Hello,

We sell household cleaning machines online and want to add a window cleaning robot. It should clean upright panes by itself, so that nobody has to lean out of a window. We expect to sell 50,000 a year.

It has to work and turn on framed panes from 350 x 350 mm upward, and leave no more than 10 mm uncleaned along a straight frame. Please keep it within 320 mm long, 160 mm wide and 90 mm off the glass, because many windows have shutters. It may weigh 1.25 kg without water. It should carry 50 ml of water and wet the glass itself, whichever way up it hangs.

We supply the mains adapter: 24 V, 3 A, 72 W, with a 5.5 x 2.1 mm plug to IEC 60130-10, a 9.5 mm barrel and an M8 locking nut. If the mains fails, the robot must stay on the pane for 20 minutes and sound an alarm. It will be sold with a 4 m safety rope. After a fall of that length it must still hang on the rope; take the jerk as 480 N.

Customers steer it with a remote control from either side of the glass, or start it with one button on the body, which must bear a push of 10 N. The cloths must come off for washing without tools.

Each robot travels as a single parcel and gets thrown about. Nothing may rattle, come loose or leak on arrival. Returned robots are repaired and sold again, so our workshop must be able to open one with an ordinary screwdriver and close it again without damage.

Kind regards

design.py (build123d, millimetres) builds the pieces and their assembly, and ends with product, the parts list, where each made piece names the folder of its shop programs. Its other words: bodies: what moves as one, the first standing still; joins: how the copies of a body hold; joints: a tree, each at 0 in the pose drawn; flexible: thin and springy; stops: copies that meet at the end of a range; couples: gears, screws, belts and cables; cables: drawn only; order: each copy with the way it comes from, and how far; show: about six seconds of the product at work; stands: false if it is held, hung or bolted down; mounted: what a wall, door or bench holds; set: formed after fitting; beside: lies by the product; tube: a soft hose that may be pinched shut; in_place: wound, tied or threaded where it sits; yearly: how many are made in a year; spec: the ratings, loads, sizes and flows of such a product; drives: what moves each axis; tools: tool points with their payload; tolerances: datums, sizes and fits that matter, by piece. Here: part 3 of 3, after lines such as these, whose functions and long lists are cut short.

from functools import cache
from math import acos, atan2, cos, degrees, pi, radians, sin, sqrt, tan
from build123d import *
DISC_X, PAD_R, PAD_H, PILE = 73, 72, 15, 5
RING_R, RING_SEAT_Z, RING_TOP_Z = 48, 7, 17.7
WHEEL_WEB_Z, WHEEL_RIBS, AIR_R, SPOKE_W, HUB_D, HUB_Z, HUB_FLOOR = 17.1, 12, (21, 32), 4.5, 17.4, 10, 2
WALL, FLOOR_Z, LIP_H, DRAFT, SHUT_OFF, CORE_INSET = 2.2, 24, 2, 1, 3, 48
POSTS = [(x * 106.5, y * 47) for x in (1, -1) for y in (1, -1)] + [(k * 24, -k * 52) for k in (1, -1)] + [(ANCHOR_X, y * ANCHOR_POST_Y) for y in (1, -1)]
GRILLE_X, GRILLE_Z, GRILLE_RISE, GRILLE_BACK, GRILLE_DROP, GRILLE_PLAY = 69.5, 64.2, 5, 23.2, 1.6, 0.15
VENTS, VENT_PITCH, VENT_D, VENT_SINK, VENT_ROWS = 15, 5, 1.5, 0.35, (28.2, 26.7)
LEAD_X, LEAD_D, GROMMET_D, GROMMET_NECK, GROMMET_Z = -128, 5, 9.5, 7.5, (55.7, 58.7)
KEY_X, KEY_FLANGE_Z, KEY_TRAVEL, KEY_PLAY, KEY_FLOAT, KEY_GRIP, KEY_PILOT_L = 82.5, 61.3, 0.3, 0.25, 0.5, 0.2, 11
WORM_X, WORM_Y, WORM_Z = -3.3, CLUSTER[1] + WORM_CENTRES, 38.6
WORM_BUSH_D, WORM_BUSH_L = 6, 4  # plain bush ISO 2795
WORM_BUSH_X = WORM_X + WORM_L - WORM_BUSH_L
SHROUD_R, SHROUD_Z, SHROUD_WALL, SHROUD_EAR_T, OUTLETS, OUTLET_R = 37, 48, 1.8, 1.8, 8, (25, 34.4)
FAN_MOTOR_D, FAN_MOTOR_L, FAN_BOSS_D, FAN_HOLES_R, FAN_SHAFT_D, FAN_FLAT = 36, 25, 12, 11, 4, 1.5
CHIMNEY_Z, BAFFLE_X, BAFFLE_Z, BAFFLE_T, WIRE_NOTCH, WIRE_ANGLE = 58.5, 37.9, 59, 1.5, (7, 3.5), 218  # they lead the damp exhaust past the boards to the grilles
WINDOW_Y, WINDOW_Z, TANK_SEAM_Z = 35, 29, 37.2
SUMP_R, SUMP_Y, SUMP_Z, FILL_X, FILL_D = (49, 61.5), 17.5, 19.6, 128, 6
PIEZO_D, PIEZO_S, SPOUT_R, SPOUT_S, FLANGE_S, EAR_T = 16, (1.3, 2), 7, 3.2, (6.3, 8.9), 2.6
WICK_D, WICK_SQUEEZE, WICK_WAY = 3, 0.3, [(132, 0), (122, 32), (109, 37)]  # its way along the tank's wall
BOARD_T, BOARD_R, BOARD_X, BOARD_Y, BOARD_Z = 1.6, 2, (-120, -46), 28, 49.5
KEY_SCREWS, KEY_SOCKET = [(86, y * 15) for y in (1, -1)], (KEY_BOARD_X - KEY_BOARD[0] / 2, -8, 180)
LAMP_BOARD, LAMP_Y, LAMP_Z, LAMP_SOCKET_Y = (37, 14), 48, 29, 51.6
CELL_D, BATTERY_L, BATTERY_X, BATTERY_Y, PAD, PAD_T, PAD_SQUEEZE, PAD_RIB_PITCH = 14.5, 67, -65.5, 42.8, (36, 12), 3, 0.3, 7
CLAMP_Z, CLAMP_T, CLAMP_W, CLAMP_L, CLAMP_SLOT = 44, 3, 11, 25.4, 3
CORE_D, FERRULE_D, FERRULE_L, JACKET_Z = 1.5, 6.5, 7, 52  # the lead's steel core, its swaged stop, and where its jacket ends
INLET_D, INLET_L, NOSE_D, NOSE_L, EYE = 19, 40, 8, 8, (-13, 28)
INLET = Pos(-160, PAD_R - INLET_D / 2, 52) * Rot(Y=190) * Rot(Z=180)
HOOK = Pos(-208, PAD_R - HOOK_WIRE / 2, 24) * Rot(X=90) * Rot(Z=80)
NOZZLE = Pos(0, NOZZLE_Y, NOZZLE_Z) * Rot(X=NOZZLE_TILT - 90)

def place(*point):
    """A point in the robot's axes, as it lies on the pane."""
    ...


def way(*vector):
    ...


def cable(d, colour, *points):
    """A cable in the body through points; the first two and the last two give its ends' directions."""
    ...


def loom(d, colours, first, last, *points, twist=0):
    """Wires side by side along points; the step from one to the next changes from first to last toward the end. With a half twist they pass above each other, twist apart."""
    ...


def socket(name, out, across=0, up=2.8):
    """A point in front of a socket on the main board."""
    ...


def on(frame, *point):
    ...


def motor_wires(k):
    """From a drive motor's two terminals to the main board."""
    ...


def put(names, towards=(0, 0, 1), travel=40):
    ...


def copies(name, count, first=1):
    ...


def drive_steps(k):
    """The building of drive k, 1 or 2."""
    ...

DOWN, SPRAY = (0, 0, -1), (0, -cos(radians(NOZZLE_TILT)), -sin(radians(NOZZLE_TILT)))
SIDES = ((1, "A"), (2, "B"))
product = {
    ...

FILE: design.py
    # Rails: the adapter gives 24 V 3 A through a 4 A fuse. One diode feeds the motor rail, another the bus; the battery, 14.8 V 2.5 A, feeds only the bus, through its own fuse, diode and switching transistor.
    # Motor rail: an H-bridge for each drive, on the red and black pairs. A shunt that both share limits them to 1.55 A for one and 1.7 A for the two. The charger, 16.6 V 0.2 A, works only while they rest.
    # Bus: the fan, 1.2 A, or 2.3 A on the battery, with its own driver, on four cores (bus, ground, speed in, speed out); 3.3 V for the logic, 0.05 A, and for the buzzer; a third bridge and a choke for the piezo plate, 0.05 A, on the thin pair.
    # Key and upper receiver: four cores, pin 1 to pin 1 (3.3 V, ground, key, receiver), with a half twist between the two sockets. Lamps and lower receiver: six cores. The battery's third wire is its thermistor.
    # There is no stop button: a press of the key puts the bridges to sleep. Without the adapter they have no supply, and the fan runs on. A long press stops the fan and switches the battery off.
    # The lead has a core of steel wire rope, swaged into the socket's eye and into the stop under the clamp, which carries the rope's pull. The wires end in keyed JST plugs, which aren't drawn
    "cables": [
        cable(LEAD_D, "black", (LEAD_X, 0, JACKET_Z), (LEAD_X, 0, JACKET_Z + 1), (LEAD_X, 0, 61), (-133, 0, 72), (-145, 5, 77), (-154, 20, 75), (-156, 40, 72), (-157.5, 56, 66), on(INLET, 0, 0, -1), on(INLET, 0, 0, 0)),
        cable(CORE_D, "grey", *((LEAD_X, 0, z) for z in (CLAMP_Z - FERRULE_L, CLAMP_Z, JACKET_Z - 1, JACKET_Z))),
        # The supply's cores and the key's wires lie in loops, so that they are plugged in with the cover standing beside the chassis
        *loom(1.6, "red black", (0, 2.6, 0), (3.96, 0, 0), (LEAD_X - 0.8, 0, JACKET_Z), (LEAD_X - 1.8, 0, JACKET_Z - 1), (-134.3, 0, 46), (-134, -1, 37), (-126, -6, 29), (-117, -22, 28.6), (-110, -22, 35), (-110, 0, 34), (-112, 24, 33),
              (-115, 39, 38), socket("supply", 1, 0, -5.6), socket("supply", -6, 0, -5.6)),
        *motor_wires(0), *motor_wires(1),
        *loom(1.4, "red yellow black", (0, 1.8, 0), (-2.5, 0, 0), (BATTERY_X - BATTERY_L / 2, 36, 37), (BATTERY_X - BATTERY_L / 2 - 1, 36, 37), (-105, 37, 43), (-105, 36.5, 51), socket("battery", 1, 0, 3.5), socket("battery", -1, 0, 3.5)),
        *loom(1.2, "red black blue yellow", (-0.8, 1, 0), (2.5, 0, 0), *(on(Rot(Z=WIRE_ANGLE), r, 0, 56) for r in (FAN_MOTOR_D / 2, 20, SHROUD_R, 45)), (-50, -37, 55.5), (-65, -38, 55.3), socket("fan", 2, 0, 3.5), socket("fan", -1, 0, 3.5)),
        *loom(0.9, "red black white green", (0, -1.25, 0), (0, 1.25, 0), (KEY_SOCKET[0] + 1, KEY_SOCKET[1], 56), (KEY_SOCKET[0] - 1, KEY_SOCKET[1], 56), (57, -14, 55), (66, -28, 50), (88, -33, 46), (96, -42, 38), (80, -47, 38), (50, -43, 44),
              (22, -41, 52), (-4, -42, 53), (-24, -35, 53.3), (-36, -25, 53.5), socket("key", 1), socket("key", -1), twist=1.25),
        *loom(0.9, "red black white orange green blue", (-2, 0, 0), (0, 1.25, 0), (0, LAMP_SOCKET_Y, LAMP_Z + BOARD_T + 2), (0, LAMP_SOCKET_Y, LAMP_Z + BOARD_T + 3), (-3, 50, 46), (-12, 44, 54), (-28, 34, 55), (-37, 24, 55),
              socket("lamp", 1), socket("lamp", -1)),
        *loom(0.8, "red black", (0, 0.65, -0.75), (-1.25, 0, 0), on(NOZZLE, -7.8, 0, PIEZO_S[1]), on(NOZZLE, -7.9, 0, 3), on(NOZZLE, -8.1, 0, 7), (-8, -38.3, 24), (-12, -41, 33), (-18, -44, 48), (-34, -44, 54), (-62, -46, 54.5), (-79, -39, 54.5),
              socket("nozzle", 1), socket("nozzle", -1)),
        cable(4, "black", on(INLET, EYE[0], -3, EYE[1]), on(INLET, EYE[0], 0, EYE[1]), (-182, 50, 26), (-193, 46, 25), (-204, 52, 24), on(HOOK, 0, 0, 1), on(HOOK, 0, 0, 0)),  # the safety rope is 4 m long
    ],
    "order": [
        put("Chassis-1"), put(copies("Wheel seal", 2), DOWN, 10), put("Lamp window-1"), put("Lamp board-1"), put(copies("Board screw", 2, 5)),
        {"group": "nozzle ring", "steps": [put("Nozzle ring-1"), put("Piezo plate-1", [-v for v in SPRAY], 10)]},
        put("Nozzle holder-1"), put(copies("Nozzle screw", 2)), put("@nozzle ring", SPRAY, 15),
        *drive_steps(1), *drive_steps(2),
        {"group": "tank", "steps": [put("Tank-1"), put("Tank lid-1", travel=10), put("Fill plug-1", DOWN, 10)]},
        put("@tank"), put(copies("Tank screw", 2)),
        *({"put": [name], "in_place": "threaded"} for name in ("Wick-1", "Water hose-1")),  # the wick is laid in before the tank is welded; the hose is slid over it and on to its two barbs
        {"group": "chamber lid", "steps": [put("Chamber lid-1"), put("Chamber gasket-1", DOWN, 10)]},
        {"group": "impeller", "steps": [put("Impeller-1"), put("Impeller cover-1", DOWN, 10)]},
        {"group": "fan", "steps": [put("Fan shroud-1"), put("Fan motor-1, Fan rotor-1", travel=25), put(copies("Fan motor screw", 3), DOWN, 25), put("@impeller", DOWN, 20),
                                   put("Washer-3", DOWN, 15), put("Impeller nut-1", DOWN, 15)]},
        put("@chamber lid"), put("@fan"), put(copies("Shroud screw", 4)),
        put("Battery-1"), put("Battery pad-1"),
        {"group": "main board", "steps": [put("Main board-1"), put("Pressure sensor-1", travel=10)]},
        put("@main board"), put(copies("Board screw", 4)), put("Pressure hose-1", travel=20),
        {"group": "key", "steps": [put("Button board-1"), put("Switch-1, Switch plunger-1", travel=10), put("Button-1", travel=10)]},
        {"group": "cover", "steps": [put("Cover-1"), put(copies("Grille", 2), travel=25), put("Grommet-1", travel=15), put("@key", DOWN), put(copies("Board screw", 2, 7), DOWN),
                                     put("Lead clamp-1", DOWN), put(copies("Clamp screw", 2), DOWN), put("Lead ferrule-1", DOWN)]},  # the stop comes swaged on the lead, and passes the grommet's hole with it
        put("@cover", travel=50), put(copies("Cover screw", len(POSTS)), DOWN, 45),
        put(copies("Wheel", 2), DOWN, 20), put(copies("Washer", 2), DOWN, 10), put(copies("Wheel screw", 2), DOWN, 20),
        *[step for k in (1, 2) for step in ({"group": f"pad {k}", "steps": [put(f"Cloth ring-{k}"), put(f"Cloth-{k}", DOWN, 20), {"put": [f"Hem elastic-{k}"], "in_place": "threaded"}]}, put(f"@pad {k}", DOWN, 20))],
        put("Power socket-1, Socket nose-1", (0, -1, 0)), put("Carabiner-1", (0, -1, 0)),  # the socket comes moulded on the lead, and the rope is knotted to both
    ],
    "show": [{"move": {"button": KEY_TRAVEL}, "seconds": 0.3}, {"move": {"button": 0, "fan": 720}, "light": True, "seconds": 0.5},
             {"move": {"disc A": 420, "disc B": 30, "fan": 3600}, "seconds": 1.3, "steady": True}, {"move": {"disc A": 390, "disc B": -390, "fan": 6480}, "seconds": 1.3, "steady": True},
             {"move": {"disc A": 810, "disc B": -360, "fan": 9360}, "seconds": 1.3, "steady": True}, {"move": {"disc A": 780, "disc B": -780, "fan": 12240}, "seconds": 1.3, "steady": True}],
    "tolerances": {"Gear case": {"features": [{"at": [WORM_BUSH_X + WORM_BUSH_L / 2, WORM_Y, WORM_Z], "size": [-0.04, 0.04]}]}},  # the worm's bush stays tight in its seat
    "stands": False,
    "mounted": ["Cloth-1", "Cloth-2"],  # only suction holds them on the pane, where they turn and slide
    "beside": ["Carabiner-1"],
    "tools": [{"on": "Tank-1", "at": place(FILL_X - 8, 0, TANK_SEAM_Z), "payload_kg": 0.05}],  # the water
    "spec": {
        "size": [None, 145, 80],  # 290 long without its lead
        "grams": 1150, "volts": 24, "watts": 72, "run_hours": 0.33,
        "loads": [*({"joint": f"disc {side}", "newton_metres": 1.3} for _, side in SIDES), {"joint": "button", "newtons": 10},
                  *({"on": f"Cloth ring-{k}", "newtons": 37, "way": way(0, 0, 1)} for k, _ in SIDES),  # 2800 Pa under the whole of a disc; in work it falls off across the cloth, and holds with 26 N
                  {"on": "Lead clamp-1", "newtons": 480, "way": way(-0.5, 0, 0.87)}],  # a fall of 4 m into the rope
        "flows": [*({"of": "air", "bar": 0.028, "in": place(x * (DISC_X + sum(AIR_R) / 2), 0, RING_SEAT_Z), "out": place(0, x * VENT_ROWS[0], GRILLE_Z + 0.7), "bore": 1.2} for x in (1, -1)),
                  {"of": "water", "bar": 0.01, "in": place(FILL_X, 0, FLOOR_Z + 2), "out": place(*on(NOZZLE, WICK_D + 0.5, 0, SPOUT_S + 1)), "bore": 1.5}],
    },
}
